We need an electric ram that swings one leaf of a house gate. We sell through trade wholesalers to gate fitters, who hang it alone and wire it in place. Plan on 4,000 a year. Leaves run up to 500 kg at 1.8 m long or 300 kg at 3 m, on their own hinges. The ram needs 400 mm of stroke, 2,500 N peak and 750 N steady in both directions, and 16 mm/s in normal running. Expect 50 openings and closings a day, outdoors, at IP44 and from -20 to +50 °C.

It has to fit our present brackets: 6 mm plate with upright pins, 12 mm at the rear and 10 mm at the front. The rear pin sits 120 or 150 mm off the hinge line. Keep it under 950 mm between pins when drawn in, with the housing within 110 mm wide and 160 mm high, and the whole thing under 6 kg. Our control box gives 24 V DC, reversed for direction, 3 A continuous and 10 A for short peaks, through one 8 mm six-core cable. Fitters must be able to set both end positions at the gate, and a broken signal wire must stop the ram. If an end signal fails, running to the end of travel mustn't wreck it.

The leaf must stay put with the power off. In a power cut the owner has to free it from outside with the usual 8 mm triangular key on a 60 mm lever, at no more than 50 N, even after the ram has stalled, and then push it by hand. We're a normal drives maker: turning, milling, grinding, gear cutting, sheet metal, welding and assembly here, with outside suppliers for castings, forgings, mouldings, extrusions, rubber, heat treatment, plating, electronics and catalogue parts.

## Design

## What the gate asks of the ram

With the rear pin 120 mm off the hinge line, 2,500 N gives about 300 Nm at the hinge, or 100 N at the edge of a 3 m leaf. The hinges carry the weight, so the ram sees thrust, its own weight and sideways knocks.

At 16 mm/s on that arm the leaf turns at 0.13 rad/s. The 300 kg leaf (900 kg·m²) then holds about 8 J, which the end stops must absorb if a signal fails.

The hardest pair of demands is that the leaf stays locked without power, yet swings by hand once released. One part of the drive must lock and the rest must run backwards, with the release between them.

## Where to lock and where to let go

| Choice | Taken | Alternative | Why it loses |
|---|---|---|---|
| Motor position | Below the screw, leaning 24° | In line behind the screw | A 67 mm can brings the pins to about 920 mm, which fits, but the usual planetary gears run backwards and need a brake |
| Motor angle | Leaning | Upright | The can reaches 28 + 31.5 = 59.5 mm to one side; a housing symmetrical about the rod exceeds 110 mm |
| Screw | Three starts, 12 mm lead | One start, 4 mm lead | It locks itself down to a friction of 0.09, so greased at 0.10 the released gate would not move |
| Thrust path | Metal gear case with the rear fork cast on | Load-bearing plastic housing | Bearing seat and pivot would creep under thrust at +50 °C |

A single-start worm locks: its lead angle is 3.6°, which holds down to a friction of 0.06. The screw's 15.3° runs back up to 0.26. A dog coupling between wheel and screw is therefore the release.

## Thrust from a 54 W motor

The motor turns at 3,200 rpm. Through 40:1 and a 12 mm lead that is 80 rpm and 16 mm/s.

In EP2 grease at a friction of 0.10, the worm stage is 37% efficient and the screw 70%.

- Rated: 0.16 Nm × 40 × 0.37 × 0.70 × 2π / 12 mm = 870 N.
- Peak: 0.55 Nm gives 2,980 N in the same way.

At a friction of 0.12 they fall to about 725 and 2,490 N, so cold or dry grease uses up the whole margin. The ram therefore gets a lithium EP2 grease on synthetic oil, made for use down to -40 °C. It must hold friction to 0.10 or less at -20 °C, as wiper and bearings take their share of the thrust too, and stay above the worm's 0.06 when warm; both have to be measured. Speed also drops near peak load. With warm grease at 0.06 a stall could reach about 4,550 N: under the screw's 8.7 kN and the bearing's 6.2 kN, but cap, bush and retainer have to be worked out for it.

## Carrying 2,500 N from pin to pin

**Rod and nut.** The rod is 25 × 2 mm tube, because the screw runs inside it. At its M22 threads 1.5 mm of wall remains: 2,500 N / 111 mm² = 23 MPa. The bronze nut has about seven full thread turns of 88 mm² each, or 4 MPa.

**Screw.** Extended, 451.5 mm of shaft and screw stand in compression between the middles of bearing and nut. On the 11.5 mm root, Euler gives about 8.7 kN. A 5 mm cross pin joins the screw to the drive shaft; in pull, with 6.8 Nm of torque, it sees about 68 MPa.

**Bearings.** A double-row angular contact bearing, rated 6.2 kN static, takes push and pull. Push goes into a shoulder of the case, pull into a retainer whose rim sits in a groove. The rear bearing floats and carries radial load only.

**Worm.** Its axial force is 8.1 Nm / 20 mm = 405 N at full motor torque. The motor's front bearing is specified for 600 N, so the worm needs no bearing of its own.

**Rear fork.** The case splits level with the rod, one jaw on each half. The thinner lower jaw has about 87 mm² beside the pin: 1,250 N / 87 mm² = 14 MPa.

## Freeing a stalled gate

A quarter turn of the key swings an eccentric pin against the coupling's collar. The pin has 6.5 mm of throw and stops 20° past dead centre, so the spring holds it there. The coupling has then moved 3.6 mm, which clears its 2.5 mm dogs.

After a full stall, friction on dogs and key plus the spring comes to about 225 N. Over 6.5 mm that is 1.5 Nm, or 25 N on the lever.

## A tube that does three jobs

The 52 mm square extrusion carries screw ports in its corners, ribs that stop the nut turning, and two slots for 4 mm reed switches. A magnet on the nut's shoe opens them. Each switch slides to suit the gate and is clamped by a set screw. The contacts are normally closed, so a broken wire reads as a limit. The control box must also stop the ram if the contact at the end it leaves is open more than three seconds after the start; the magnet's 10 mm takes 0.6 s at 16 mm/s, but longer in a soft start or against wind.

Set for the full stroke, each switch trips 3 mm before a polyurethane buffer. Taking 8 J on a force that rises evenly to 2,500 N needs 6.4 mm of squash from a 15 mm buffer. The front leaves 7 mm before metal meets metal. At the rear, metal meets when the nut runs onto the screw's plain end. With a 3.8 mm pilot on the bearing retainer that would come after 3.5 mm, 2.9 mm too soon. The pilot is therefore 7.3 mm long and holds buffer and nut further forward, for 3.5 + 3.5 = 7 mm as at the front and 856.5 mm between pins. The motor's push comes on top: its 2,980 N alone would squash such a buffer by 7.6 mm, so metal would still meet.

The rod displaces 196 cm³ of air a stroke, so four 3 mm holes underneath vent and drain the tube.

## Materials and processes at 4,000 a year

| Pieces | Material | Process | What it asks of the shape |
|---|---|---|---|
| Case halves | A380 | Die-cast, milled, bored as a dowelled pair | 1–3° draft, 0.5 mm stock on the joint |
| Covers | ASA | Moulded | 2.5 mm walls; one slide, for the key hole |
| Tube | 6063-T6 | Extruded, sawn, tapped, drilled | Constant section |
| Cap; rod bush and shoe | PA6-GF30; acetal | Moulded | Draft away from the running faces |
| Worm | 16MnCr5 | Turned, hardened, bores ground | Thread run-out |
| Drive shaft, coupling | C45 | Turned, milled, ground | Keyways open to the tool |
| Wheel hub, nut, tip guide | Phosphor bronze | Turned | Round stock |
| Rod; plug | 304; 303 | Sawn and tapped tube; turned | Threads at the ends |
| Front fork, eccentric, spring seat, spacer | 11SMnPb30, zinc-plated | Turned | Allowance for plating |
| Retainer | 6061-T6 | Turned | One ring |
| Buffers | TPU | Cut from tube | Plain ring |

Motor, throated worm wheel, rolled screw, bearings, switches, wiper, gland and fasteners are bought. We can't sink a throat or cut three starts on so long a bar in-house.

## Wiring it on the gate

The cable enters through an M16 gland in the case, under the rear fork, and ends at a terminal board facing down. Nothing is wired to the covers, and the gland's slot is open at the seam, so the lower cover drops off a connected ram. The motor plug is rated 10 A against the motor's 9 A peak.

## Order of assembly and service

1. Build the shaft group with its bearings, coupling and wheel; pin on the screw and slide on the retainer.
2. Lay it in the lower case with the release, and close the case with five M4 screws.
3. Run on the nut, then fit tip guide, rod, tube, cap and front fork.
4. Wind the worm into mesh and bolt on the motor.
5. Fit gland and board, plug in the leads, and close the covers with four screws from below.

A ball-end bit is needed for the tube's screws, past the wheel housing. The motor can be changed with the lower cover off.

## Check against the brief

| Target | Verdict |
|---|---|
| 400 mm stroke, 16 mm/s | Stroke 400 mm between the buffers but about 394 mm between the switching points, so missed by 6 mm in normal running; tube, screw and rod must grow by that. Speed met at rated load, slower near peak thrust |
| 750 N steady | 870 N at a friction of 0.10, but missed at 0.12 with 725 N; to be tested at -20 °C |
| 2,500 N peak | 2,980 N at a friction of 0.10, but missed at 0.12 with 2,490 N; to be tested at -20 °C |
| 950 mm between pins | Met, 856.5 mm |
| Housing 110 × 160 mm | Met, 94 × 140 mm |
| 6 kg | About 5 kg estimated; to be weighed |
| 3 A, 10 A peak | Not shown yet: the motor's curve must confirm 0.16 Nm at 3 A and 0.55 Nm at 9 A |
| Brackets | Met: 6.6 mm slots, 12.2 and 10.2 mm holes |
| One 8 mm six-core cable | Met, M16 gland and six-way terminal |
| Key force 50 N | About 25 N; to be tested after a stall |
| Released leaf moves by hand | To be tested cold; the screw runs back up to a friction of 0.26 |
| Holds without power | To be tested in gusts; locking ends below a friction of 0.06 |
| Settable ends | Met: the switches slide from 194 to 693.5 mm, past the magnet's 209.5 to 609.5 mm |
| Broken signal wire stops the ram | Missed: it stops travel towards that wire's own end only; the other way needs the control box's extra rule |
| Survives a failed end signal | Missed by the sum with the motor still pushing: both ends leave 7 mm of squash against more than 7.6 mm; buffers and the room for their squash must grow, then be tested |
| IP44, temperature, 50 cycles a day | IP44 missed as drawn: a 1 mm probe enters the 3 mm drains and the switch slots under the nose seal, which need screens and fillers. Then all to be tested, with wheel wear and motor heating |

Three trade-offs remain. The open-limit switch lies inside the nose, so setting it means removing the lower cover. At full reach the rod is guided over only 87 mm with 550 mm beyond the bush, so a sideways knock at the fork reaches the bush about sevenfold; bush and rod are still to be calculated for a knock whose force you must name. The key must also be turned back before the motor can drive again.

The model that follows doesn't contain the box's extra stop rule. It has to be worked out whether your box can watch the contact at the end that the ram leaves, and whether three seconds outlast its soft start. We can't release the ram until that rule is in place, the grease has been measured, and stroke, buffers, drains and switch slots are put right. Can your control box take that rule?

design.py (build123d, millimetres) builds the pieces and their assembly, and ends with product, the parts list, where each made piece names the folder of its shop programs. Its other words: bodies: what moves as one, the first standing still; joins: how the copies of a body hold; joints: a tree, each at 0 in the pose drawn; holds_by: the pair that keeps a setting, or hand, or load; stops: copies that meet at the end of a range; couples: gears, screws, belts and cables; followers: pushed along until they touch; springs: their two ends; cables: drawn only; order: each copy with the way it comes from, and how far; show: about six seconds of the product at work; stands: false if it is held, hung or bolted down; mounted: what a wall, door or bench holds; part_of: the larger machine; in_place: wound, tied or threaded where it sits; carries: the load of its use; yearly: how many are made in a year; spec: the ratings, loads, sizes and flows of such a product; drives: what moves each axis; tools: tool points with their payload; tolerances: datums, sizes and fits that matter, by piece. Part 1 of 2:

FILE: design.py
"""Swing-gate ram, 24 V, 2500 N, 400 mm stroke: motor, worm stage, key release, lead screw and push rod."""
import math
from functools import cache

from build123d import *


# Stations (_X) run along the rod from the rear pivot; heights (_Z) count from the rod's line.
AXIS_Z = 110
PIVOTS = 856.5
STROKE, SPEED, THRUST = 400, 16, 2500
BRACKET_SLOT = 6.6  # for 6 mm bracket plate

# Covers
COVER_X, KNEE_X, NOSE_X = 57, 165, 291
COVER_W, COVER_H, ROOF_W, NOSE_W, NOSE_H = 94, 140, 62, 60, 59
CORNER_R, ROOF_R, KEEL_R, KNEE_R, FLANK_BLEND = 9, 6.5, 5.5, 40, 28
WALL, NOSE_WALL, COVER_DRAFT, BOSS_DRAFT = 2.5, 2, 1.5, 0.7
CREASE_Z, SEAM_Z = -8, -11
LIP_H, LAP, LAP_PLAY = 2.3, 1.2, 0.15  # lapped seam
GROOVE_X, GROOVE_Y, GROOVE_W, GROOVE_Z = 149, 39, 12, -24
EAR_X, EAR_Y, EAR_GROOVE_W, EAR_HOLE = 66, 28, 10, 3.8  # the rear cover screws clamp the case's ears
BOSS_D, BOSS_PILOT, BOSS_HOLE = 7, 2.8, 4  # for ST3.5 screws
LABEL_X, LABEL_L, LABEL_H, LABEL_R, LABEL_T, LABEL_UP = 98, 62, 30, 2, 0.2, 18
GLAND_SLOT_W = 23  # open to the seam, so that the cover comes off the wired ram
SEAL_X, SEAL_W, SEAL_T, SEAL_GAP = 282, 8, 2, 1.2  # sponge tape between tube and nose
DRAINS_X, DRAIN_D = (68, 150), 3

# Gear case
JAW_R, JAW_SLOT_X, JAW_EDGE_R, REAR_HOLE = 12, 30, 3, 12.2  # for a 12 mm pin
NECK_X, NECK_W, NECK_RIBS_X, JAW_DRAINS_X = 54, 42, (31, 67), (25, 56)
JAW_TIP_H, NECK_H = {1: 17, -1: 10}, {1: 21, -1: 16}  # of the upper half (1) and the lower (-1)
CASE_WALL, CASE_STOCK, BORE_STOCK, CASE_DRAFT, CORE_DRAFT = 3.5, 0.5, 0.4, 2, 3
FLANGE_T, FLANGE_W = 4, 60
BULKHEAD_X, BULKHEAD_W, BULKHEAD_T, BULKHEAD_H = 60.2, {1: 46, -1: 39}, {1: 4, -1: 8}, {1: 25, -1: 47}
GLAND_Y, GLAND_Z, GLAND_THREAD, GLAND_PITCH = 5, -33, 16, 1.5
CHAMBER_X, CHAMBER_R, WHEEL_ROOM_R, WHEEL_ROOM_W, SHOULDER_L, SHOULDER_H = 102, 18.5, 23, 16, 3, 2.5
END_FLANGE_T, END_FLANGE_DRAFT, LEAD_NOTCH_W, SPOT_FACE_D, SPOT_FACE_W, SPOT_FACE_AT = 8, 1, 13.5, 32, 3, 27.1
CASE_SCREWS = [(x, y) for x in (92, 164) for y in (-26, 26)]
NECK_SCREW_X, SCREW_BOSS_D, SEAT_H, TAPPED_H, CORED_D = 71, 9, 7, 11, {1: 4.3, -1: 3.2}
DOWELS, DOWEL_D = [(82, 25.5), (150, -26)], 4
REAR_BEARING, REAR_BEARING_X, REAR_FLOAT = (10, 26, 8), 88, 1.5  # 6000: bore, outside, width; it floats in its seat
FRONT_BEARING, FRONT_BEARING_X = (17, 35, 14), 161  # 3003, double-row angular contact, 6.2 kN static; it takes the thrust both ways
INNER_RING = {REAR_BEARING: 15.1, FRONT_BEARING: 22}
RETAINER_D, RETAINER_RIM_T, RETAINER_PILOT_AT, RETAINER_PILOT_L, RETAINER_STUB_L = 38.8, 3, 6.2, 7.3, 4
RETAINER_BORE, RETAINER_RECESS_D, RETAINER_RECESS_L, RETAINER_GROOVE_D, RETAINER_PLAY = 22, 29, 1, 39.4, 0.1

# Worm stage and motor; places on the worm's axis (_S) count upward from the mesh
MODULE, TEETH, STARTS, PRESSURE_ANGLE, BACKLASH = 1, 40, 1, 20, 0.1
WORM_X, WORM_PITCH_D, LEAN = 112, 16, 24
WORM_S, WORM_L, WORM_GAP, WORM_BORE, WORM_HUB_D, WORM_HUB_L, WORM_PIN_D, WORM_PIN_L, WORM_PIN_AT = -22, 30, 0.7, 8, 15, 10, 3, 14, 5
WORM_SEAT_L, WORM_NECK_D, WORM_THREAD_AT = 9, 13, 13
WHEEL_D, WHEEL_W, WHEEL_BORE, WHEEL_KEY_X, WHEEL_KEY_L = 43, 10, 24, 111.5, 10
WHEEL_GRIP = 0.04  # of the hub in the stock wheel's H7 bore
HUB_X, HUB_L, HUB_BORE, HUB_D = 104, 19, 14, 28
MOTOR_S, MOTOR_D, MOTOR_L, MOTOR_SHAFT, MOTOR_PILOT, MOTOR_FLANGE_T = -26.5, 63, 67, 10, 22, 3
MOTOR_EARS, MOTOR_EAR_W, MOTOR_TURN, MOTOR_TAPPED, MOTOR_DRILLED = 72, 11, 30, 8.5, 10.5
LOCK_WASHER_D, LOCK_WASHER_BORE, LOCK_WASHER_T = 7.6, 4.4, 1.8  # wedge-lock pair for M4, DIN 25201
WORM_ROOM_Y, WORM_ROOM_L, WORM_ROOM_W, TOWER_WALL, LID_T = -20.8, 33.6, 25.5, 3, 2.5
CUP_L, CUP_W, CUP_FLOOR, CUP_ASIDE = 17, 14, 7, 0.8

# Drive shaft and release
SHAFT_X, JOURNAL_X, SHAFT_END, TAIL_THREAD, TAIL_PITCH, SEAT_THREAD_X, SEAT_PITCH = 76.5, 89.5, 196, 8, 1.25, 152, 1
SOCKET_D, SOCKET_DRILL, SCREW_PIN_X, SCREW_PIN_D, SCREW_PIN_L = 21, 12, 187, 5, 20
RUN_PLAY, SLIDE_PLAY, BEARING_GRIP, PIN_GRIP = 0.05, 0.1, 0.01, 0.02
KEY_X, KEY_W, KEY_L, KEY_SUNK, KEYWAY_H = 135, 5, 20, 3, 2.3  # DIN 6885
COUPLING_L, COUPLING_BORE, COUPLING_D, COUPLING_SPIGOT, COLLAR_AT, COLLAR_D, COLLAR_T = 22, 15.5, 26, 23.2, 9, 34, 3
DOG_W, DOG_H, DOG_BORE, DOG_SLOT_W, DOG_SLOT_H = 6.8, 2.5, 20, 7, 3
SPRING_D, SPRING_WIRE, SPRING_COILS, SPRING_FITTED, SPRING_FREE = 28, 2.2, 3, 19, 26
SEAT_D, SEAT_FLATS, SEAT_T = 29, 27, 4
SPACER_D, SPACER_BORE, SPACER_FLANGE_D, SPACER_FLANGE_T = 15, 10.1, 20, 3
LOCK_X, THROW, PAST_CENTRE, KEY_TURN = 127.5, 6.5, 20, 90
ECCENTRIC_Y, ECCENTRIC_D, ECCENTRIC_L, ECCENTRIC_PLAY, STUB_D, STUB_L = 17.5, 20, 14.5, 0.15, 10, 3.5
TRIANGLE, TRIANGLE_L = 8, 7  # for a triangular key to DIN 22417 with a 60 mm lever
RELEASE_PIN_Y, RELEASE_PIN_D, RELEASE_PIN_L = 13.5, 4, 12
STOP_PIN_Y, STOP_PIN_L, STOP_PIN_REACH, STOP_POCKET_W = 28.5, 16, 14, 4.9
PORCH_R, RELEASE_PLUG_Y, RELEASE_PLUG_L = 7.8, 43, 3.5

# Tube and cap
TUBE, TUBE_R, TUBE_WALL, TUBE_X, TUBE_END = 52, 10, 2, 181, 706.5
PORT_AT, PORT_D, PORT_MOUTH, PORT_FACE, PORT_THREAD, REAR_PORT_THREAD = 19, 3.3, 1.7, 14.5, 16, 19
RIB_W, RIB_AT, TUBE_HOLE = 4, 19.5, 5.5
SLOT_Y, SLOT_Z, SLOT_D, SLOT_MOUTH, SLOT_WALL = 4, -23.1, 4.2, 2.6, 1.5  # C-slots for 4 mm cylinder switches
TUBE_DRAINS_X, TUBE_DRAIN_Y = (250, 696.5), 11  # they vent and drain the gutters beside the slots, inside the nose and behind the cap
CAP_T, CAP_WALL, CAP_BOSS_D, CAP_BOSS_L, CAP_EDGE_R, CAP_DRAFT, CAP_RECESS_D = 7, 3, 37, 5, 2.5, 1, 7.6
WIPER_D, WIPER_L, CAP_BORE, CAP_LIP_T = 31, 4, 27.5, 2  # wiper groove to ISO 6195 type C
BUSH_D, BUSH_BORE, BUSH_LAND, BUSH_FLOAT, BUSH_FLANGE_T, BUSH_EARS, BUSH_EAR_W = 30.9, 25.2, 12, 0.2, 2.6, 45, 12

# Screw, nut and rod
SCREW_D, SCREW_PITCH, SCREW_STARTS, SCREW_BLANK = 16, 4, 3, 14  # Tr16x12 P4, ISO 2904
SCREW_ROOT, NUT_BORE, NUT_ROOT, THREAD_GAP, THREAD_FLANK = 11.5, 12, 16.5, 1.4, 15
SCREW_X, THREAD_X, SCREW_END = 176.5, 198, 653.5
ROD_D, ROD_WALL, ROD_END, ROD_THREAD, ROD_PITCH, ROD_THREAD_L = 25, 2, 810.5, 22, 1, 14
NUT_FLANGE_D, NUT_FLANGE_T, NUT_D, NUT_FLATS, NUT_SIDES, NUT_THREAD_L, NUT_CLEAR_D = 30, 4, 26, 23, 6, 32, 17
SHOE_L, SHOE_HEEL, SHOE_WALL, SHOE_PLAY, SHOE_REACH, FIN_T, FIN_LEAD_IN, WEB_H = 25, 4.5, 2.4, 0.2, 23.5, 3, 0.8, 24
MAGNET_D, MAGNET_L, MAGNET_Z, MAGNET_WALL, MAGNET_GRIP = 5, 4, -15.2, 1.3, 0.1
BUFFER_L, BUFFER_BORE = 15, 24.6
TIP_D, TIP_L, TIP_HOLE, TIP_TAPPED, TIP_DRILLED = 20.6, 10, 6.2, 13, 16
PLUG_FLANGE_T, PLUG_L = 2, 20
FORK_D, FORK_SLOT_X, FORK_THREAD, FORK_PITCH, FORK_SHANK, FORK_NUT_T, FRONT_HOLE = 27, 836.5, 16, 1.5, 28, 8, 10.2  # for a 10 mm pin
RELIEF_W, EDGE, FINE_DRAFT = 2, 0.5, 0.6

# Limit switches and terminal board
SWITCH_D, SWITCH_L, SWITCH_FIN, SWITCH_SCREW_AT, SWITCH_LEAD_D = 4, 26, 2.4, 10, 2.9
SWITCH_BEYOND = 2  # a switch is open within 5 mm of the magnet, so it trips 3 mm before the buffer
BOARD_X, BOARD_Z, BOARD_L, BOARD_W, BOARD_T = 173, -34, 44, 54, 1.6
BOARD_HOLES, BOARD_HOLE_D, POST_D, POST_TAPPED, POST_DRILLED = [(4, 10.5), (4, -10.5), (-15, 0)], 3.2, 6.5, 7.5, 9
TERMINAL_AT, TERMINAL_PITCH, MOTOR_SOCKET_AT, SWITCH_SOCKETS_AT = (16, 0), 5, (-6, 0), [(14.75, 21.5), (14.75, -21.5)]

# Sizes that follow
ROOF_Z = COVER_H - AXIS_Z
WHEEL_PITCH_R = MODULE * TEETH / 2
CENTRES = WHEEL_PITCH_R + WORM_PITCH_D / 2
WORM_D, WORM_ROOT, WORM_LEAD = WORM_PITCH_D + 2 * MODULE, WORM_PITCH_D - 2.5 * MODULE, STARTS * math.pi * MODULE
SCREW_LEAD = SCREW_STARTS * SCREW_PITCH
WHEEL_X = WORM_X - WHEEL_W / 2
MOTOR_HEAD_S = MOTOR_S - MOTOR_FLANGE_T - LOCK_WASHER_T
COUPLING_X = HUB_X + HUB_L
DOG_PLAY = math.degrees((DOG_SLOT_W - DOG_W) / COUPLING_D)
SPRING_X = COUPLING_X + COLLAR_AT + COLLAR_T
SEAT_X = SPRING_X + SPRING_FITTED
RELEASE_TRAVEL = LOCK_X + THROW + RELEASE_PIN_D / 2 - COUPLING_X - COLLAR_AT
STOP_PIN_TURN = KEY_TURN / 2 - PAST_CENTRE
STUB_Y = ECCENTRIC_Y + ECCENTRIC_L
SPACER_X = REAR_BEARING_X + REAR_BEARING[2]
REAR_SEAT_X = REAR_BEARING_X - REAR_FLOAT
SOCKET_X = FRONT_BEARING_X + FRONT_BEARING[2]
END_FLANGE_X = TUBE_X - END_FLANGE_T
BUFFER_X = SOCKET_X + RETAINER_PILOT_AT + RETAINER_PILOT_L
NUT_X = BUFFER_X + BUFFER_L
SHOE_X = NUT_X + NUT_FLANGE_T
ROD_X = SHOE_X + SHOE_L
BUSH_SLEEVE_L = TUBE_END - (ROD_X + BUFFER_L + STROKE)
WIPER_AT = CAP_T + CAP_BOSS_L - CAP_LIP_T - WIPER_L
BUSH_WAIST = BUSH_FLOAT + BUSH_FLANGE_T / 2
FORK_X = ROD_END + PLUG_FLANGE_T + FORK_NUT_T
TUBE_IN = TUBE / 2 - TUBE_WALL
PORTS = [(a * PORT_AT, b * PORT_AT) for a in (-1, 1) for b in (-1, 1)]
TUBE_DRAINS = [(side * TUBE_DRAIN_Y, -TUBE / 2, x - TUBE_X) for x in TUBE_DRAINS_X for side in (-1, 1)]
OPEN_SWITCH_X, CLOSE_SWITCH_X = SHOE_X + MAGNET_L / 2 - SWITCH_BEYOND, SHOE_X + MAGNET_L / 2 + STROKE + SWITCH_BEYOND
WORM_PHASE = 90 + (90 - LEAN) * TEETH / STARTS + WORM_S * 360 / WORM_LEAD

BASE = (Align.CENTER, Align.CENTER, Align.MIN)
HANG = (Align.CENTER, Align.CENTER, Align.MAX)
RAM = Pos(0, 0, AXIS_Z)
MESH = Pos(WORM_X, 0, 0) * Rot(LEAN, 0, 0) * Pos(0, -CENTRES, 0)


def slope(degrees):
    return math.tan(math.radians(degrees))


def on_worm(s, ear=0):
    """A place on the worm's axis, or on that of the motor's rear (-1) or front (1) screw."""
    return MESH * Rot(0, 0, MOTOR_TURN * abs(ear)) * Pos(ear * MOTOR_EARS / 2, 0, s)


def turned(outline):
    """The solid of revolution about Z with this outline of (diameter, z) corners."""
    with BuildPart() as part:
        with BuildSketch(Plane.XZ):
            Polygon(*[(d / 2, z) for d, z in outline], align=None)
        revolve(axis=Axis.Z)
    return part.part


def land(d, z0, z1, start=EDGE, end=EDGE):
    """Corners of one diameter from z0 to z1, with a chamfer at either end; a bore's chamfers are negative."""
    return [(d - 2 * start, z0)] * bool(start) + [(d, z0 + abs(start)), (d, z1 - abs(end))] + [(d - 2 * end, z1)] * bool(end)


def ring(outside, bore, length, edge=0):
    return turned(land(outside, 0, length, edge, edge) + land(bore, 0, length, -edge, -edge)[::-1])


def tapped(d, pitch, thread, drilled):
    """A blind tapped hole that runs from the origin along +Z."""
    core = round(d - pitch, 1)
    return turned([(0, -1), (d, -1), (d, thread), (core, thread), (core, drilled), (0, drilled + core / 2 * slope(31))])


def post(x, y, d, z0, z1, draft):
    """An upright cone, d across at z0, that narrows toward z1 by the draft."""
    return Pos(x, y, 0) * turned([(0, z0), (d, z0), (d - 2 * abs(z1 - z0) * slope(draft), z1), (0, z1)])


def pad(x, y, length, width, radius, z0, z1, draft):
    """An upright block with round corners, of this size at z0, that narrows toward z1 by the draft."""
    with BuildPart() as part:
        for z in (z0, z1):
            less = abs(z - z0) * slope(draft)
            with BuildSketch(Plane.XY.offset(z)), Locations((x, y)):
                RectangleRounded(length - 2 * less, width - 2 * less, radius - less)
        loft(ruled=True)
    return part.part


# ---------------------------------------------------------------- covers

def cover_plan(inset, lean=0, half=COVER_W / 2):
    """The housing seen from above, running on past the nose; inset goes into the wall, lean is the draft's share."""
    wide, narrow, past = half - inset - lean, NOSE_W / 2 - inset * NOSE_WALL / WALL - lean, 10
    side = [(COVER_X + inset + lean, wide), (KNEE_X, wide), (NOSE_X + past, narrow - past * (wide - narrow) / (NOSE_X - KNEE_X))]
    with BuildSketch() as plan:
        Polygon(*[(x, -y) for x, y in side], *side[::-1], align=None)
        fillet(plan.vertices().group_by(Axis.X)[1], FLANK_BLEND / math.tan(math.atan2(wide - narrow, NOSE_X - KNEE_X) / 2))
        fillet(plan.vertices().group_by(Axis.X)[0], CORNER_R - inset - lean)
    return plan.sketch


def nose_plane(inset, side):
    return Plane((NOSE_X - inset, 0, SEAM_Z), z_dir=(1, 0, side * slope(COVER_DRAFT)))


@cache
def lower_skin(inset=0, above=0):
    """The lower cover's body: upright flanks, a flat keel, and a slope up to the nose."""
    floor = inset - AXIS_Z
    rise = (AXIS_Z - NOSE_H / 2) / (NOSE_X - KNEE_X)
    knee = KNEE_X - inset * math.tan(math.atan(rise) / 2)
    plans = [Pos(0, 0, z) * cover_plan(inset, (SEAM_Z - z) * slope(COVER_DRAFT)) for z in (SEAM_Z + above, -AXIS_Z - 1)]
    with BuildPart() as skin:
        loft(plans, ruled=True)
        with BuildSketch(Plane.XZ) as side:
            Polygon((0, floor), (knee, floor), (knee - floor / rise, 0), (0, 0), align=None)
            fillet(side.vertices().sort_by(Axis.X)[2], KNEE_R - inset)
        extrude(amount=COVER_W, both=True, mode=Mode.INTERSECT)
        under = skin.faces().filter_by(lambda face: face.normal_at().Z < -0.5)
        fillet([edge for edge in skin.edges() if sum(edge in face.edges() for face in under) == 1 and edge.center().X < NOSE_X], KEEL_R - inset)
        split(bisect_by=nose_plane(inset, -1), keep=Keep.BOTTOM)
    return skin.part


@cache
def upper_skin(inset=0, below=0):
    """The upper cover's body: a short skirt, flanks that lean in, and a roof that falls slightly to the nose."""
    fall = (ROOF_Z - inset - NOSE_H / 2 + inset * NOSE_WALL / WALL) / (NOSE_X - COVER_X)
    roof = Pos(0, 0, ROOF_Z + 1) * cover_plan(inset, 1, ROOF_W / 2 + 1 - inset / 8)
    plans = [Pos(0, 0, z) * cover_plan(inset, (z - SEAM_Z) * slope(COVER_DRAFT)) for z in (SEAM_Z - below, CREASE_Z)]
    with BuildPart() as skin:
        loft([*plans, roof], ruled=True)
        split(bisect_by=Plane((COVER_X, 0, ROOF_Z - inset), z_dir=(fall, 0, 1)), keep=Keep.BOTTOM)
        fillet([edge for edge in skin.faces().sort_by(Axis.Z)[-1].edges() if edge.center().X < NOSE_X], ROOF_R - inset)
        split(bisect_by=nose_plane(inset, 1), keep=Keep.BOTTOM)
    return skin.part


def lap(inset, height):
    """The step of the lapped seam."""
    plan = Pos(0, 0, SEAM_Z - 1) * cover_plan(inset)
    with BuildPart() as step:
        extrude(plan, height + 1, dir=(0, 0, 1))
        split(bisect_by=Plane.YZ.offset(NOSE_X - 2 * WALL - inset), keep=Keep.BOTTOM)
    return step.part


def cover_openings(more=0):
    """The ways out for the rear fork and the tube, widest at the seam."""
    with BuildPart() as ways:
        for x, width, above, below, radius, play in ((COVER_X - 2, NECK_W, NECK_H[1], NECK_H[-1], JAW_EDGE_R, LAP_PLAY), (NOSE_X - 4, TUBE, TUBE / 2, TUBE / 2, TUBE_R, SEAL_GAP)):
            gap = play + more
            y, z, sill = width / 2 + gap, above + gap, -below - gap
            widest = y + (z - SEAM_Z) * slope(FINE_DRAFT)
            with BuildSketch(Plane.YZ.offset(x)) as way:
                Polygon((y, sill), (widest, SEAM_Z), (y, z), (-y, z), (-widest, SEAM_Z), (-y, sill), align=None)
                rows = way.vertices().group_by(Axis.Y)
                fillet(rows[0] + rows[-1], radius + gap)
            extrude(amount=6)
    return ways.part


def gland_slot(more=0):
    half = GLAND_SLOT_W / 2 + more
    mouth = half + (SEAM_Z - GLAND_Z) * slope(COVER_DRAFT)
    with BuildPart() as slot:
        with BuildSketch(Plane.YZ.offset(COVER_X - 2)), Locations((GLAND_Y, GLAND_Z)):
            Polygon((-half, 0), (half, 0), (mouth, SEAM_Z - GLAND_Z), (-mouth, SEAM_Z - GLAND_Z), align=None)
            Circle(half)
        extrude(amount=6)
    return slot.part


def porch():
    """An arch round the release key's way in on the far flank."""
    radius, bottom = PORCH_R + WALL, SEAM_Z + 1
    foot = radius - bottom * slope(COVER_DRAFT)
    with BuildPart() as arch:
        with BuildSketch(Plane.XZ.offset(-ROOF_W / 2)), Locations((LOCK_X, 0)):
            Polygon((-radius, 0), (-foot, bottom), (foot, bottom), (radius, 0), align=None)
            Circle(radius)
        extrude(amount=-COVER_W / 2)
        split(bisect_by=Plane.XY.offset(bottom))
        split(bisect_by=Plane((0, COVER_W / 2 - 0.3, SEAM_Z), z_dir=(0, 1, slope(COVER_DRAFT))), keep=Keep.BOTTOM)
    return arch.part


def key_hole():
    return Pos(LOCK_X, 0, 0) * Rot(-90, 0, 0) * post(0, 0, 2 * PORCH_R, ROOF_W / 2 + 5, COVER_W, 0)


def screw_grooves(wall=0):
    """The upright channels through which the four cover screws are driven."""
    grooves, out = [], 12
    for side in (-1, 1):
        flank, rear = GROOVE_W + 2 * wall, EAR_GROOVE_W + 2 * wall
        grooves.append(pad(GROOVE_X, side * (GROOVE_Y + out / 2), flank, flank + out, flank / 2 - 2, GROOVE_Z + wall, -AXIS_Z - 1, -1))
        grooves.append(pad(EAR_X - out / 2, side * EAR_Y, rear + out, rear, rear / 2 - 1, GROOVE_Z + wall, -AXIS_Z - 1, -1))
    return grooves


@cache
def lower_room(wall):
    with BuildPart() as room:
        add(lower_skin(wall, LIP_H + 1))
        add(screw_grooves(wall), mode=Mode.SUBTRACT)
    return room.part


def make_lower_cover():
    with BuildPart() as cover:
        add(lower_skin())
        add(lap(LAP + LAP_PLAY, LIP_H))
        add(lower_room(WALL), mode=Mode.SUBTRACT)
        add(screw_grooves(), mode=Mode.SUBTRACT)
        add(cover_openings(), mode=Mode.SUBTRACT)
        add(gland_slot(), mode=Mode.SUBTRACT)
        for side in (-1, 1):
            add(post(EAR_X, side * EAR_Y, BOSS_D + 1, -FLANGE_T, GROOVE_Z + 1, -BOSS_DRAFT))
            add(post(EAR_X, side * EAR_Y, BOSS_HOLE, GROOVE_Z - 1, 0, -BOSS_DRAFT), mode=Mode.SUBTRACT)
            add(post(GROOVE_X, side * GROOVE_Y, BOSS_HOLE, GROOVE_Z - 1, SEAM_Z, 0), mode=Mode.SUBTRACT)
        with Locations(*[(x, 0, -AXIS_Z) for x in DRAINS_X]):
            Cylinder(DRAIN_D / 2, 3 * WALL, mode=Mode.SUBTRACT)
    return cover.part


def make_upper_cover():
    feet = [(x, side * y, z) for x, y, z in ((GROOVE_X, GROOVE_Y, GROOVE_Z + WALL), (EAR_X, EAR_Y, 0)) for side in (-1, 1)]
    with BuildPart() as bosses:
        add([post(x, y, BOSS_D, z, ROOF_Z, -BOSS_DRAFT) for x, y, z in feet])
        add([pad(x, y + math.copysign(10, y), 1.4, 16, 0.4, max(z + 2, CREASE_Z + 0.5), ROOF_Z, -BOSS_DRAFT) for x, y, z in feet])
        add(upper_skin(WALL / 2, 15), mode=Mode.INTERSECT)
    with BuildPart() as cover:
        add(upper_skin())
        add(porch())
        add(upper_skin(WALL, 1), mode=Mode.SUBTRACT)
        add(lap(LAP, LIP_H + 0.2), mode=Mode.SUBTRACT)
        add(cover_openings(), mode=Mode.SUBTRACT)
        add(key_hole(), mode=Mode.SUBTRACT)
        add(bosses.part)
        add([post(x, y, BOSS_PILOT, z, z + (21 if z else 23), 0.5) for x, y, z in feet], mode=Mode.SUBTRACT)
    return cover.part


def make_label():
    with BuildPart() as label:
        with BuildSketch():
            RectangleRounded(LABEL_L, LABEL_H, LABEL_R)
        extrude(amount=LABEL_T)
    return label.part


# ---------------------------------------------------------------- gear case

def drum(radius, start, end, draft):
    """A round body along X whose ends lean in by the draft above the parting and out below it."""
    lean = (radius + 1) * slope(draft)
    with BuildPart() as part:
        with BuildSketch(Plane.YZ.offset(start - 1)):
            Circle(radius)
            Rectangle(2 * radius, radius, align=(Align.CENTER, Align.MAX))
        extrude(amount=end - start + 2)
        with BuildSketch(Plane.XZ):
            Polygon((start - lean, -radius - 1), (end + lean, -radius - 1), (end - lean, radius + 1), (start + lean, radius + 1), align=None)
        extrude(amount=2 * radius, both=True, mode=Mode.INTERSECT)
    return part.part


def neck(side, inset, end, draft):
    """One jaw of the rear fork with the neck behind it, or the pocket inside them."""
    r, half, top = JAW_R - inset, NECK_W / 2 - inset, NECK_H[side] - inset
    spread = math.atan2(half, NECK_X) - math.asin(r / math.hypot(half, NECK_X))
    x, y = -r * math.sin(spread), r * math.cos(spread)
    with BuildPart() as part:
        with BuildSketch(Plane.XY.offset(-1)):
            with BuildLine():
                Polyline((x, -y), (NECK_X, -half), (end, -half), (end, half), (NECK_X, half), (x, y))
                ThreePointArc((x, y), (-r, 0), (x, -y))
            make_face()
        extrude(amount=top + 2, taper=draft)
        with BuildSketch(Plane.XZ):
            Polygon((-JAW_R - 1, -2), (end + 1, -2), (end + 1, top), (NECK_X - 2, top), (-JAW_R - 1, JAW_TIP_H[side] - inset), align=None)
        extrude(amount=NECK_W, both=True, mode=Mode.INTERSECT)
        crown = part.faces().filter_by(lambda face: face.normal_at().Z > 0.9)
        fillet([edge for edge in part.edges() if sum(edge in face.edges() for face in crown) == 1 and edge.center().X < end - 2], JAW_EDGE_R - inset / 2)
    return part.part


ACROSS = Pos(LOCK_X, 0, 0) * Rot(0, 0, 90)
GLAND_SEAT = Pos(BULKHEAD_X - (GLAND_Z + 1) * slope(COVER_DRAFT), GLAND_Y, GLAND_Z) * Rot(0, -90 - COVER_DRAFT, 0)
BOARD_POSTS = [(BOARD_X + x, -y) for x, y in BOARD_HOLES]


def stop_pocket(wall=0):
    """The sector in which the release's stop pin swings, or the wall round it."""
    half = STOP_POCKET_W / 2 + wall
    flank = Pos(LOCK_X, 0, 0) * Rot(0, -KEY_TURN / 2, 0) * Pos(0, 0, RELEASE_PIN_D / 2 + wall)
    with BuildPart() as pocket:
        add(ACROSS * drum(STOP_PIN_REACH + 0.6 + wall, STOP_PIN_Y - half, STOP_PIN_Y + half, COVER_DRAFT))
        split(bisect_by=Plane(flank), keep=Keep.BOTTOM)
    return pocket.part


def end_flange(side):
    """The square flange to which the tube is bolted, with stock on both faces; the lower half is notched for the switches' leads."""
    half, stock = TUBE / 2, CASE_STOCK + (TUBE / 2) * slope(END_FLANGE_DRAFT) / 2
    with BuildPart() as flange:
        with BuildSketch(Plane.YZ.offset(END_FLANGE_X - 2)) as outline:
            with Locations((0, -1)):
                Trapezoid(TUBE + 1, half + 1, 90 - END_FLANGE_DRAFT, align=(Align.CENTER, Align.MIN))
            fillet(outline.vertices().group_by(Axis.Y)[-1], TUBE_R)
            if side < 0:
                with Locations((0, half + 1)):
                    Trapezoid(LEAD_NOTCH_W + 0.5, half / 3, 90 - CASE_DRAFT, align=(Align.CENTER, Align.MIN), rotation=180, mode=Mode.SUBTRACT)
        extrude(amount=END_FLANGE_T + 4)
        add(pad(END_FLANGE_X + END_FLANGE_T / 2, 0, END_FLANGE_T + 2 * stock, 2 * TUBE, 1, -1, half + 1, END_FLANGE_DRAFT), mode=Mode.INTERSECT)
        add(drum(CHAMBER_R + CASE_WALL, FRONT_BEARING_X, TUBE_X + 1, END_FLANGE_DRAFT))
    return flange.part


@cache
def case_body(side):
    """A case half without its towers, as cast, lying above the parting: the solid body and the rooms in it."""
    rear_wall, wheel_room = REAR_SEAT_X - 1 - CASE_WALL, (WORM_X - WHEEL_ROOM_W / 2, WORM_X + WHEEL_ROOM_W / 2)
    with BuildPart() as body:
        add(neck(side, 0, REAR_BEARING_X, CASE_DRAFT))
        with BuildSketch(Plane.XY.offset(-1)) as flange:
            rim = [(EAR_X + 5, NECK_W / 2 + 3), (EAR_X + 14, FLANGE_W / 2), (SOCKET_X, FLANGE_W / 2)]
            Polygon(*[(x, -y) for x, y in rim], *rim[::-1], align=None)
            fillet(flange.vertices(), 2)
        extrude(amount=FLANGE_T + 1, taper=CORE_DRAFT)
        # Rain that creeps in along the neck meets this bulkhead and runs down to the cover's drain
        add(pad(BULKHEAD_X + BULKHEAD_T[side] / 2, 0, BULKHEAD_T[side], BULKHEAD_W[side], 1.6, -1, BULKHEAD_H[side], COVER_DRAFT))
        add(drum(REAR_BEARING[1] / 2 + 4, rear_wall, HUB_X, CASE_DRAFT))
        add(drum(CHAMBER_R + CASE_WALL, CHAMBER_X - CASE_WALL, FRONT_BEARING_X + 2, CASE_DRAFT))
        add(drum(WHEEL_ROOM_R + TOWER_WALL, wheel_room[0] - TOWER_WALL, wheel_room[1] + TOWER_WALL, CASE_DRAFT))
        add(end_flange(side))
        add(ACROSS * drum(ECCENTRIC_D / 2 + CASE_WALL, 0, STUB_Y + STUB_L - EDGE, CASE_DRAFT))
        add(stop_pocket(TOWER_WALL))
        split(bisect_by=Plane.XY.offset(-CASE_STOCK))
    with BuildPart() as rooms:
        add(neck(side, CASE_WALL, rear_wall, CORE_DRAFT))
        add(post(0, 0, 2 * JAW_R - 3, -2, ROOF_Z, -CORE_DRAFT), mode=Mode.SUBTRACT)
        add([pad(x, 0, 3, 2 * NECK_W, 1, -2, ROOF_Z, -CORE_DRAFT) for x in NECK_RIBS_X], mode=Mode.SUBTRACT)
        add(post(NECK_SCREW_X, 0, SCREW_BOSS_D, -2, ROOF_Z, -CORE_DRAFT), mode=Mode.SUBTRACT)
        add(pad(0, 0, 2 * (JAW_SLOT_X - CASE_STOCK), NECK_W, 2, -1, BRACKET_SLOT / 2 - CASE_STOCK, CORE_DRAFT))
        add([post(x, y, CORED_D[side], -1, SEAT_H - 1.5, 1.5) for x, y in CASE_SCREWS])
        add(post(NECK_SCREW_X, 0, CORED_D[side], -1, NECK_H[side] - 5, 1.5))
        add(post(0, 0, REAR_HOLE - CASE_STOCK, -1, JAW_TIP_H[side] + 3, CORE_DRAFT))
        if side < 0:
            add([post(x, 0, DRAIN_D + 1.5, -1, NECK_H[side] + 1, CASE_DRAFT) for x in JAW_DRAINS_X])
        add(drum(REAR_BEARING[1] / 2 - SHOULDER_H, rear_wall - 2, REAR_BEARING_X, CORE_DRAFT))
        add(drum(REAR_BEARING[1] / 2 - BORE_STOCK, REAR_SEAT_X - 1, HUB_X, CASE_DRAFT))
        add(drum(CHAMBER_R, CHAMBER_X, FRONT_BEARING_X - SHOULDER_L, CORE_DRAFT))
        add(drum(WHEEL_ROOM_R, *wheel_room, CORE_DRAFT))
        add(drum(FRONT_BEARING[1] / 2 - SHOULDER_H, SEAT_X, SOCKET_X, CORE_DRAFT))
        add(drum(FRONT_BEARING[1] / 2 - BORE_STOCK, FRONT_BEARING_X + 0.3, TUBE_X + 3, CASE_DRAFT))
        add(ACROSS * drum(ECCENTRIC_D / 2 + ECCENTRIC_PLAY, 0, STUB_Y + 3 * ECCENTRIC_PLAY, COVER_DRAFT))
        add(ACROSS * drum(STUB_D / 2 + ECCENTRIC_PLAY, STUB_Y - 1, STUB_Y + STUB_L + 1, CORE_DRAFT))
        add(stop_pocket())
    return body.part, rooms.part


def tower(x, y, width, length, s):
    """A body that hangs from the parting and ends in a face square to the worm's axis at s."""
    with BuildPart() as part:
        add(pad(x, y, width, length, width / 2 - 0.5, 1, -50, CASE_DRAFT))
        split(bisect_by=Plane(on_worm(s)))
    return part.part


@cache
def upper_casting():
    body, rooms = case_body(1)
    with BuildPart() as casting:
        add(body)
        add([post(x, y, SCREW_BOSS_D + 1, -1, SEAT_H, CORE_DRAFT) for x, y in CASE_SCREWS])
        add(pad(WORM_X, WORM_ROOM_Y, WORM_ROOM_W + 4, WORM_ROOM_L + 4, WORM_ROOM_W / 2 + 1.5, -1, LID_T, CORE_DRAFT))
        split(bisect_by=Plane.XY.offset(-CASE_STOCK))
        add(rooms, mode=Mode.SUBTRACT)
    return casting.part


@cache
def lower_casting():
    body, rooms = (shape.mirror(Plane.XY) for shape in case_body(-1))
    cups = [(ear.X, ear.Y - CUP_ASIDE, CUP_W - 2 * TOWER_WALL, CUP_L - 2 * TOWER_WALL, MOTOR_S + CUP_FLOOR) for ear in (on_worm(MOTOR_S, k).position for k in (-1, 1))]
    wells = [(WORM_X, WORM_ROOM_Y, WORM_ROOM_W, WORM_ROOM_L, MOTOR_S + FLANGE_T), *cups]
    with BuildPart() as casting:
        add(body)
        add([post(x, y, SCREW_BOSS_D + 1, 1, -TAPPED_H, CORE_DRAFT) for x, y in CASE_SCREWS])
        add(pad(EAR_X + 5, 0, 20, 2 * EAR_Y + 10, 4, 1, -FLANGE_T, CORE_DRAFT))
        add([tower(x, y, width + 2 * TOWER_WALL, length + 2 * TOWER_WALL, MOTOR_S - CASE_STOCK) for x, y, width, length, _ in wells])
        add(pad(CASE_SCREWS[0][0], CASE_SCREWS[0][1] - 1.5, 2 * SCREW_BOSS_D, SCREW_BOSS_D, 1, 1, -TAPPED_H, CORE_DRAFT))
        add([post(x, y, POST_D, BOARD_Z, -FLANGE_T, -END_FLANGE_DRAFT) for x, y in BOARD_POSTS])
        split(bisect_by=Plane.XY.offset(CASE_STOCK), keep=Keep.BOTTOM)
        add(rooms, mode=Mode.SUBTRACT)
        add([tower(*well) for well in wells], mode=Mode.SUBTRACT)
    return casting.part


def machined_case(casting, side):
    """The cuts that both halves share: joint face, bracket slot and pivot hole; then, as a dowelled pair, bearing seats, retainer's groove and tube flange."""
    outward = BASE if side > 0 else HANG
    with BuildPart() as case:
        add(casting)
        split(bisect_by=Plane.XY, keep=Keep.TOP if side > 0 else Keep.BOTTOM)
        Box(2 * JAW_SLOT_X, 2 * NECK_W, BRACKET_SLOT, mode=Mode.SUBTRACT)
        Cylinder(REAR_HOLE / 2, NECK_H[side], align=outward, mode=Mode.SUBTRACT)
        split(bisect_by=Plane.YZ.offset(TUBE_X), keep=Keep.BOTTOM)
        for d, start, end in ((REAR_BEARING[1], REAR_SEAT_X, HUB_X), (FRONT_BEARING[1], FRONT_BEARING_X, TUBE_X),
                              (RETAINER_GROOVE_D, SOCKET_X - RETAINER_PLAY, SOCKET_X + RETAINER_RIM_T + RETAINER_PLAY)):
            with Locations(Plane.YZ.offset(start)):
                Cylinder(d / 2, end - start, align=BASE, mode=Mode.SUBTRACT)
        with Locations(Plane.YZ.offset(END_FLANGE_X)):
            with GridLocations(2 * SPOT_FACE_AT, 2 * SPOT_FACE_AT, 2, 2):
                Cylinder(SPOT_FACE_D / 2, SPOT_FACE_W, align=HANG, mode=Mode.SUBTRACT)
            with Locations(*PORTS):
                Cylinder(TUBE_HOLE / 2, END_FLANGE_T, align=BASE, mode=Mode.SUBTRACT)
    return case.part


def make_upper_case():
    with BuildPart() as case:
        add(machined_case(upper_casting(), 1))
        with Locations(*CASE_SCREWS, (NECK_SCREW_X, 0)):
            Cylinder(4.5 / 2, 2 * NECK_H[1], align=BASE, mode=Mode.SUBTRACT)
        with Locations(*DOWELS):
            Cylinder((DOWEL_D + 0.03) / 2, 3 * FLANGE_T, mode=Mode.SUBTRACT)
    return case.part


def make_lower_case():
    with BuildPart() as case:
        add(machined_case(lower_casting(), -1))
        with Locations(*CASE_SCREWS, (NECK_SCREW_X, 0)):
            Cylinder(4 / 2, 2 * NECK_H[-1], align=HANG, mode=Mode.SUBTRACT)  # M4
        with Locations(*DOWELS):
            Cylinder((DOWEL_D - PIN_GRIP) / 2, 3 * FLANGE_T, mode=Mode.SUBTRACT)
        with Locations((EAR_X, -EAR_Y), (EAR_X, EAR_Y)):
            Cylinder(EAR_HOLE / 2, 3 * FLANGE_T, mode=Mode.SUBTRACT)
        with Locations(on_worm(MOTOR_S)):
            Box(MOTOR_EARS + MOTOR_EAR_W, MOTOR_D - 3, 2 * CASE_STOCK, align=HANG, mode=Mode.SUBTRACT)
            Cylinder(MOTOR_PILOT / 2, FLANGE_T + 1.5, align=BASE, mode=Mode.SUBTRACT)
        add([on_worm(MOTOR_S, ear) * tapped(4, 0.7, MOTOR_TAPPED, MOTOR_DRILLED) for ear in (-1, 1)], mode=Mode.SUBTRACT)
        add([Pos(x, y, BOARD_Z) * tapped(3, 0.5, POST_TAPPED, POST_DRILLED) for x, y in BOARD_POSTS], mode=Mode.SUBTRACT)
        with Locations(GLAND_SEAT):
            Cylinder(GLAND_THREAD / 2, 2 * BULKHEAD_T[-1], mode=Mode.SUBTRACT)  # M16 x 1.5
    return case.part


# ---------------------------------------------------------------- worm stage, drive shaft and release

WORM_HUB = land(WORM_HUB_D, 0, WORM_HUB_L, 0.3, 0)
WORM_OUTLINE = land(WORM_NECK_D, WORM_HUB_L, WORM_THREAD_AT, 0, 0) + land(WORM_D, WORM_THREAD_AT, WORM_L, 1, 1)
WORM_INSIDE = land(MOTOR_SHAFT, 0, WORM_SEAT_L, -0.3, 0) + land(WORM_BORE, WORM_SEAT_L, WORM_L, -0.3, -0.3)


def thread_groove(root_d, crest_d, gap, flank, lead):
    """One right-handed turn of a straight-sided groove, gap wide at its root, that starts on +X."""
    root, rim = root_d / 2, crest_d / 2 + math.copysign(0.5, crest_d - root_d)
    mouth = gap / 2 + abs(rim - root) * slope(flank)
    with BuildPart() as groove:
        with BuildLine():
            Helix(lead, lead, root)
        with BuildSketch(Plane.XZ):
            Polygon((root, -gap / 2), (rim, -mouth), (rim, mouth), (root, gap / 2), align=None)
        sweep(is_frenet=True)
    return groove.part


def make_worm():
    """Its hub is pinned to the full diameter of the motor's shaft, and its thread sits on the shaft's thinner end."""
    groove = thread_groove(WORM_ROOT, WORM_D, WORM_GAP, PRESSURE_ANGLE, WORM_LEAD)
    with BuildPart() as worm:
        add(Rot(0, 0, 45) * turned([(0, WORM_HUB_L)] + WORM_OUTLINE + [(0, WORM_L)]))
        for turn in range(math.ceil(WORM_L * STARTS / WORM_LEAD) + 1):
            add(Pos(0, 0, turn * WORM_LEAD / STARTS) * groove, mode=Mode.SUBTRACT)
        add(Rot(0, 0, 45) * turned([(0, 0)] + WORM_HUB + [(0, WORM_HUB_L)]))
        add(Rot(0, 0, 45) * turned([(0, 0)] + WORM_INSIDE + [(0, WORM_L)]), mode=Mode.SUBTRACT)
        with Locations(Pos(0, 0, WORM_PIN_AT) * Rot(0, 90, 0)):
            Cylinder((WORM_PIN_D - PIN_GRIP) / 2, WORM_D, mode=Mode.SUBTRACT)
    return worm.part


def tooth_gap(shift):
    """The gap between two involute teeth of the wheel, centred on +X, where the worm stands off by shift."""
    pressure = math.radians(PRESSURE_ANGLE)
    base, root, tip = WHEEL_PITCH_R * math.cos(pressure), WHEEL_PITCH_R - 1.25 * MODULE + shift, WHEEL_D / 2 + 0.2
    width = math.pi * MODULE / 2 - 2 * shift * math.tan(pressure) + BACKLASH

    def flank(r, side):
        roll = math.acos(min(base / r, 1))
        half = width / (2 * WHEEL_PITCH_R) + math.tan(roll) - roll - math.tan(pressure) + pressure
        return r * math.cos(half), side * r * math.sin(half)

    with BuildSketch() as gap:
        with BuildLine():
            for side in (-1, 1):
                ThreePointArc(*[flank(r, side) for r in (root, (root + tip) / 2, tip)])
            for r in (root, tip):
                Line(flank(r, -1), flank(r, 1))
        make_face()
    return gap.face()


def keyway(bore, width):
    with BuildSketch() as way:
        Rectangle(bore / 2 + KEYWAY_H, width, align=(Align.MIN, Align.CENTER))
    return way.sketch


def make_worm_wheel():
    """Its throat and its teeth wrap round the worm, so that they touch along a line."""
    # A stock wheel on a hub of the maker's, as the shop's hobber can't sink a throat
    hob = WORM_D / 2 + 0.25 * MODULE
    levels = [k * (WHEEL_W + 1) / 4 for k in range(-2, 3)]
    turns = [math.degrees(math.asin(2 * z / WORM_PITCH_D) * WORM_LEAD / (2 * math.pi * WHEEL_PITCH_R)) + 180 / TEETH for z in levels]
    sections = [Pos(0, 0, z) * Rot(0, 0, turn) * tooth_gap(hob - math.sqrt(hob ** 2 - z ** 2)) for z, turn in zip(levels, turns)]
    with BuildPart() as gap:
        loft(sections)
    with BuildPart() as wheel:
        with BuildSketch(Plane.XZ):
            Polygon(*[(d / 2, z) for d, z in land(WHEEL_D, -WHEEL_W / 2, WHEEL_W / 2, 0, 0) + land(WHEEL_BORE, -WHEEL_W / 2, WHEEL_W / 2, -0.3, -0.3)[::-1]], align=None)
            with Locations((CENTRES, 0)):
                Circle(WORM_PITCH_D / 2 - MODULE, mode=Mode.SUBTRACT)
        revolve(axis=Axis.Z)
        with PolarLocations(0, TEETH):
            add(gap.part, mode=Mode.SUBTRACT)
        extrude(keyway(WHEEL_BORE, KEY_W), WHEEL_W, both=True, mode=Mode.SUBTRACT)
    return wheel.part


HUB_SHOULDER = WHEEL_X + WHEEL_W - HUB_X
HUB_OUTLINE = land(WHEEL_BORE + WHEEL_GRIP, 0, HUB_SHOULDER, EDGE, 0) + land(HUB_D, HUB_SHOULDER, HUB_L, 0.3, 0.3)
HUB_INSIDE = land(HUB_BORE, 0, HUB_L, -0.3, -0.3)


def make_wheel_hub():
    """Runs free on the drive shaft; the coupling's dogs fall into its slots."""
    with BuildPart() as hub:
        add(turned(HUB_OUTLINE + HUB_INSIDE[::-1]))
        with BuildSketch(Plane.XY.offset(HUB_L)):
            Rectangle(2 * HUB_D, DOG_SLOT_W)
            Rectangle(DOG_SLOT_W, 2 * HUB_D)
        extrude(amount=-DOG_SLOT_H, mode=Mode.SUBTRACT)
        with BuildSketch(Plane.YZ.offset(WHEEL_BORE / 2 - KEY_SUNK)), Locations((0, WHEEL_KEY_X - HUB_X)):
            SlotOverall(WHEEL_KEY_L, KEY_W, rotation=90)
        extrude(amount=KEY_W, mode=Mode.SUBTRACT)
    return hub.part


SHAFT_L, SOCKET_DEPTH = SHAFT_END - SHAFT_X, SHAFT_END - SCREW_X
SHAFT_OUTLINE = [(d, x - SHAFT_X) for d, x in (
    land(TAIL_THREAD, SHAFT_X, JOURNAL_X, 0.8, 0) + land(REAR_BEARING[0] + BEARING_GRIP, JOURNAL_X, HUB_X, EDGE, 0)
    + land(HUB_BORE - RUN_PLAY, HUB_X, COUPLING_X + 0.2, 0.2, 0) + land(COUPLING_BORE - SLIDE_PLAY, COUPLING_X + 0.2, SEAT_THREAD_X, 0.3, 0)
    + land(FRONT_BEARING[0], SEAT_THREAD_X, FRONT_BEARING_X - RELIEF_W, 0.6, 0) + land(FRONT_BEARING[0] + BEARING_GRIP, FRONT_BEARING_X, SOCKET_X, 0, 0)
    + land(SOCKET_D, SOCKET_X, SHAFT_END, 0.3))]
SHAFT_INSIDE = land(SCREW_BLANK + RUN_PLAY, SHAFT_L - SOCKET_DEPTH, SHAFT_L, 0, -EDGE)
SHAFT_THREADS = [(d, pitch, start - SHAFT_X, end - SHAFT_X - RELIEF_W)
                 for d, pitch, start, end in ((TAIL_THREAD, TAIL_PITCH, SHAFT_X, JOURNAL_X), (FRONT_BEARING[0], SEAT_PITCH, SEAT_THREAD_X, FRONT_BEARING_X))]


def relief(d, z, width=RELIEF_W):
    """The groove, d across, in which a thread runs out."""
    return Pos(0, 0, z) * ring(d + 6, d, width)


def make_drive_shaft():
    floor = SHAFT_L - SOCKET_DEPTH
    socket = [(0, floor - 1 - SOCKET_DRILL / 2 * slope(20)), (SOCKET_DRILL, floor - 1), (SOCKET_DRILL, floor)] + SHAFT_INSIDE
    with BuildPart() as shaft:
        add(turned([(0, 0)] + SHAFT_OUTLINE + socket[::-1]))
        add([relief(d - 1.5 * pitch, end) for d, pitch, _, end in SHAFT_THREADS], mode=Mode.SUBTRACT)
        with BuildSketch(Plane.YZ.offset(COUPLING_BORE / 2 - KEY_SUNK)), Locations((0, KEY_X - SHAFT_X)):
            SlotOverall(KEY_L, KEY_W, rotation=90)
        extrude(amount=KEY_W, mode=Mode.SUBTRACT)
        with Locations(Pos(0, 0, SCREW_PIN_X - SHAFT_X) * Rot(0, 90, 0)):
            Cylinder((SCREW_PIN_D - PIN_GRIP) / 2, 2 * SOCKET_D, mode=Mode.SUBTRACT)
    return shaft.part


COUPLING_OUTLINE = (land(COUPLING_D, -DOG_H, COLLAR_AT, 0.3, 0) + land(COLLAR_D, COLLAR_AT, COLLAR_AT + COLLAR_T, 0.3, 0.3)
                    + land(COUPLING_SPIGOT, COLLAR_AT + COLLAR_T, COUPLING_L, 0, EDGE))
COUPLING_INSIDE = land(DOG_BORE, -DOG_H, 0, 0, 0) + land(COUPLING_BORE, 0, COUPLING_L, -0.3, -0.3)


def make_coupling():
    with BuildPart() as coupling:
        add(turned(COUPLING_OUTLINE + COUPLING_INSIDE[::-1]))
        with BuildSketch(), GridLocations(COUPLING_D + DOG_W, COUPLING_D + DOG_W, 2, 2):
            Rectangle(COUPLING_D, COUPLING_D)
        extrude(amount=-DOG_H, mode=Mode.SUBTRACT)
        extrude(keyway(COUPLING_BORE, KEY_W + SLIDE_PLAY), COUPLING_L, both=True, mode=Mode.SUBTRACT)
    return coupling.part


def make_coupling_spring():
    return ring(SPRING_D, SPRING_D - 2 * SPRING_WIRE, SPRING_FITTED)


SEAT_L = FRONT_BEARING_X - SEAT_X
SEAT_OUTLINE = land(SEAT_D, 0, SEAT_T, 0.3, 0.3) + land(INNER_RING[FRONT_BEARING], SEAT_T, SEAT_L, 0, 0.3)


def make_spring_seat():
    """Also the nut that clamps the thrust bearing on the shaft."""
    with BuildPart() as seat:
        add(turned(SEAT_OUTLINE + [(FRONT_BEARING[0], SEAT_L), (FRONT_BEARING[0], 0)]))  # M17 x 1
        with BuildSketch(), GridLocations(SEAT_FLATS + SEAT_D, 0, 2, 1):
            Rectangle(SEAT_D, SEAT_D)
        extrude(amount=SEAT_L, mode=Mode.SUBTRACT)
    return seat.part


SPACER_L = HUB_X - SPACER_X
SPACER_OUTLINE = land(SPACER_D, 0, SPACER_L - SPACER_FLANGE_T, 0.2, 0) + land(SPACER_FLANGE_D, SPACER_L - SPACER_FLANGE_T, SPACER_L, 0.3, 0.3)
SPACER_INSIDE = land(SPACER_BORE, 0, SPACER_L, -0.2, -0.2)


def make_spacer():
    return turned(SPACER_OUTLINE + SPACER_INSIDE[::-1])


RETAINER_L = BUFFER_X + RETAINER_STUB_L - SOCKET_X
RETAINER_OUTLINE = land(RETAINER_D, 0, BUFFER_X - SOCKET_X, 0.3, 1) + land(ROD_D, BUFFER_X - SOCKET_X, RETAINER_L, 0, EDGE)
RETAINER_INSIDE = land(RETAINER_RECESS_D, 0, RETAINER_RECESS_L, 0, 0) + land(RETAINER_BORE, RETAINER_RECESS_L, RETAINER_L, 0, -0.3)
RETAINER_NECK_D = FRONT_BEARING[1] - RUN_PLAY


def make_bearing_retainer():
    """Its rim lies in the case's groove and holds the thrust bearing; its pilot centres the tube, and its stub carries the rear buffer."""
    with BuildPart() as retainer:
        add(turned(RETAINER_OUTLINE + RETAINER_INSIDE[::-1]))
        add(relief(RETAINER_NECK_D, RETAINER_RIM_T, RETAINER_PILOT_AT - RETAINER_RIM_T), mode=Mode.SUBTRACT)
    return retainer.part


ECCENTRIC_END = ECCENTRIC_L + STUB_L + TRIANGLE_L
ECCENTRIC_OUTLINE = land(ECCENTRIC_D, 0, ECCENTRIC_L, 0.3, 0.3) + land(STUB_D, ECCENTRIC_L, ECCENTRIC_END, 0, EDGE)
RELEASE_PIN_HOLE = RELEASE_PIN_Y + RELEASE_PIN_L - ECCENTRIC_Y + EDGE
STOP_PIN_PLACE = Pos(0, 0, STOP_PIN_Y - ECCENTRIC_Y) * Rot(0, 0, STOP_PIN_TURN) * Rot(0, 90, 0)

def make_eccentric():
    """The key's triangle at one end, a hole for the pin that draws the coupling at the other, and a cross hole for the stop pin."""
    with BuildPart() as eccentric:
        add(turned([(0, 0)] + ECCENTRIC_OUTLINE + [(0, ECCENTRIC_END)]))
        with BuildSketch(Plane.XY.offset(ECCENTRIC_END)), PolarLocations(TRIANGLE - STUB_D / 2, 3):
            Rectangle(STUB_D, STUB_D, align=(Align.MIN, Align.CENTER))
        extrude(amount=-TRIANGLE_L, mode=Mode.SUBTRACT)
        add(Pos(THROW, 0, 0) * tapped(RELEASE_PIN_D - PIN_GRIP, 0.2, RELEASE_PIN_HOLE - EDGE, RELEASE_PIN_HOLE), mode=Mode.SUBTRACT)
        with Locations(STOP_PIN_PLACE):
            Cylinder((RELEASE_PIN_D - PIN_GRIP) / 2, 2 * ECCENTRIC_D, mode=Mode.SUBTRACT)
    return eccentric.part


# ---------------------------------------------------------------- screw, nut and rod

def three_start_grooves(root_d, crest_d, first, last):
    """The turns of the trapezoidal thread between two heights, a list for every other lead."""
    groove = thread_groove(root_d, crest_d, THREAD_GAP, THREAD_FLANK, SCREW_LEAD)
    turns = range(-SCREW_STARTS, math.ceil((last - first) / SCREW_PITCH) + 1)
    return [[Pos(0, 0, first + k * SCREW_PITCH) * groove for k in turns if k // SCREW_STARTS % 2 == odd] for odd in (0, 1)]


def make_lead_screw():
    # Bought from a thread roller with its ends finished, and pinned into the drive shaft, as the shop can't cut three starts on a bar this long
    length, plain = SCREW_END - SCREW_X, THREAD_X - SCREW_X
    with BuildPart() as screw:
        add(Rot(0, 0, 45) * turned([(0, plain)] + land(SCREW_D, plain, length, 0, 1.5) + [(0, length)]))
        for grooves in three_start_grooves(SCREW_ROOT, SCREW_D, NUT_X - 1.5 * SCREW_PITCH - SCREW_X, length):
            add(grooves, mode=Mode.SUBTRACT)
        add(turned([(0, 0)] + land(SCREW_BLANK, 0, plain, EDGE, 0) + [(0, plain)]))
        add(Pos(0, 0, length) * Rot(180, 0, 0) * tapped(6, 1, TIP_TAPPED, TIP_DRILLED), mode=Mode.SUBTRACT)
        with Locations(Pos(0, 0, SCREW_PIN_X - SCREW_X) * Rot(0, 90, 0)):
            Cylinder(SCREW_PIN_D / 2, 2 * SCREW_D, mode=Mode.SUBTRACT)
    return screw.part


NUT_L = ROD_X + ROD_THREAD_L - NUT_X
NUT_OUTLINE = (land(NUT_FLANGE_D, 0, NUT_FLANGE_T, 0.3, 0.3) + land(NUT_D, NUT_FLANGE_T, ROD_X - NUT_X, 0, 0.3)
               + land(ROD_THREAD, ROD_X - NUT_X, NUT_L, 0, 0.8))
NUT_INSIDE = land(NUT_BORE, 0, NUT_THREAD_L, -(NUT_CLEAR_D - NUT_BORE) / 2, 0) + land(NUT_CLEAR_D, NUT_THREAD_L, NUT_L, 0, -0.3)
ROD_RELIEF_D = ROD_THREAD - 1.5 * ROD_PITCH


def make_drive_nut():
    with BuildPart() as nut:
        add(Rot(0, 0, 45) * turned(NUT_OUTLINE + NUT_INSIDE[::-1]))
        for grooves in three_start_grooves(NUT_ROOT, NUT_BORE, 0, NUT_THREAD_L):
            add(grooves, mode=Mode.SUBTRACT)
        add(relief(ROD_RELIEF_D, ROD_X - NUT_X), mode=Mode.SUBTRACT)
        with BuildSketch(Plane.XY.offset(SHOE_X - NUT_X)), PolarLocations((NUT_FLATS + NUT_D) / 2, NUT_SIDES):
            Rectangle(NUT_D, NUT_D)
        extrude(amount=SHOE_L, mode=Mode.SUBTRACT)
    return nut.part


def shoe_seat(more, flats):
    """The nut's seat with so many of its flats, grown by more."""
    with BuildSketch() as seat:
        Circle(NUT_D / 2 + more)
        with PolarLocations((NUT_FLATS + NUT_D) / 2 + more, flats):
            Rectangle(NUT_D, NUT_D, mode=Mode.SUBTRACT)
    return seat.sketch


def make_guide_shoe():
    """It sits on the nut's hexagon, and its fins, braced by a web, straddle the tube's ribs; the magnet on its +X side hangs down over the limit switches."""
    toe, draft = SHOE_L - SHOE_HEEL, FINE_DRAFT
    outside, seat = shoe_seat(SHOE_WALL, 2), shoe_seat(0.03, NUT_SIDES)
    with BuildPart() as shoe:
        with BuildSketch() as fins, GridLocations(RIB_W + 2 * SHOE_PLAY + FIN_T, 0, 2, 1):
            Rectangle(FIN_T, 2 * SHOE_REACH)
        extrude(amount=toe, taper=draft)
        chamfer(shoe.edges().group_by(Axis.Z)[-1], FIN_LEAD_IN)
        extrude(fins.sketch, -SHOE_HEEL, taper=draft)
        with BuildSketch():
            RectangleRounded(WEB_H, 2 * SHOE_REACH - 1, 4)
            with GridLocations(0, 2 * (RIB_AT - SHOE_PLAY) + TUBE, 1, 2):
                Rectangle(RIB_W + FIN_T, TUBE, mode=Mode.SUBTRACT)
        extrude(amount=FIN_T / 2, both=True, taper=draft)
        add([post(-MAGNET_Z, 0, MAGNET_D + 2 * MAGNET_WALL, 0, end, draft) for end in (-SHOE_HEEL, FIN_T / 2)])
        for end in (toe, -SHOE_HEEL):
            extrude(outside, end, taper=draft)
            extrude(seat, end, taper=-draft, mode=Mode.SUBTRACT)
        with Locations((-MAGNET_Z, 0, -SHOE_HEEL)):
            Cylinder((MAGNET_D - MAGNET_GRIP) / 2, MAGNET_L, align=BASE, mode=Mode.SUBTRACT)
    return shoe.part


def make_buffer():
    return ring(NUT_FLANGE_D, BUFFER_BORE, BUFFER_L)


def make_tip_guide():
    return turned(land(TIP_D, 0, TIP_L) + [(TIP_HOLE, TIP_L), (TIP_HOLE, 0)])
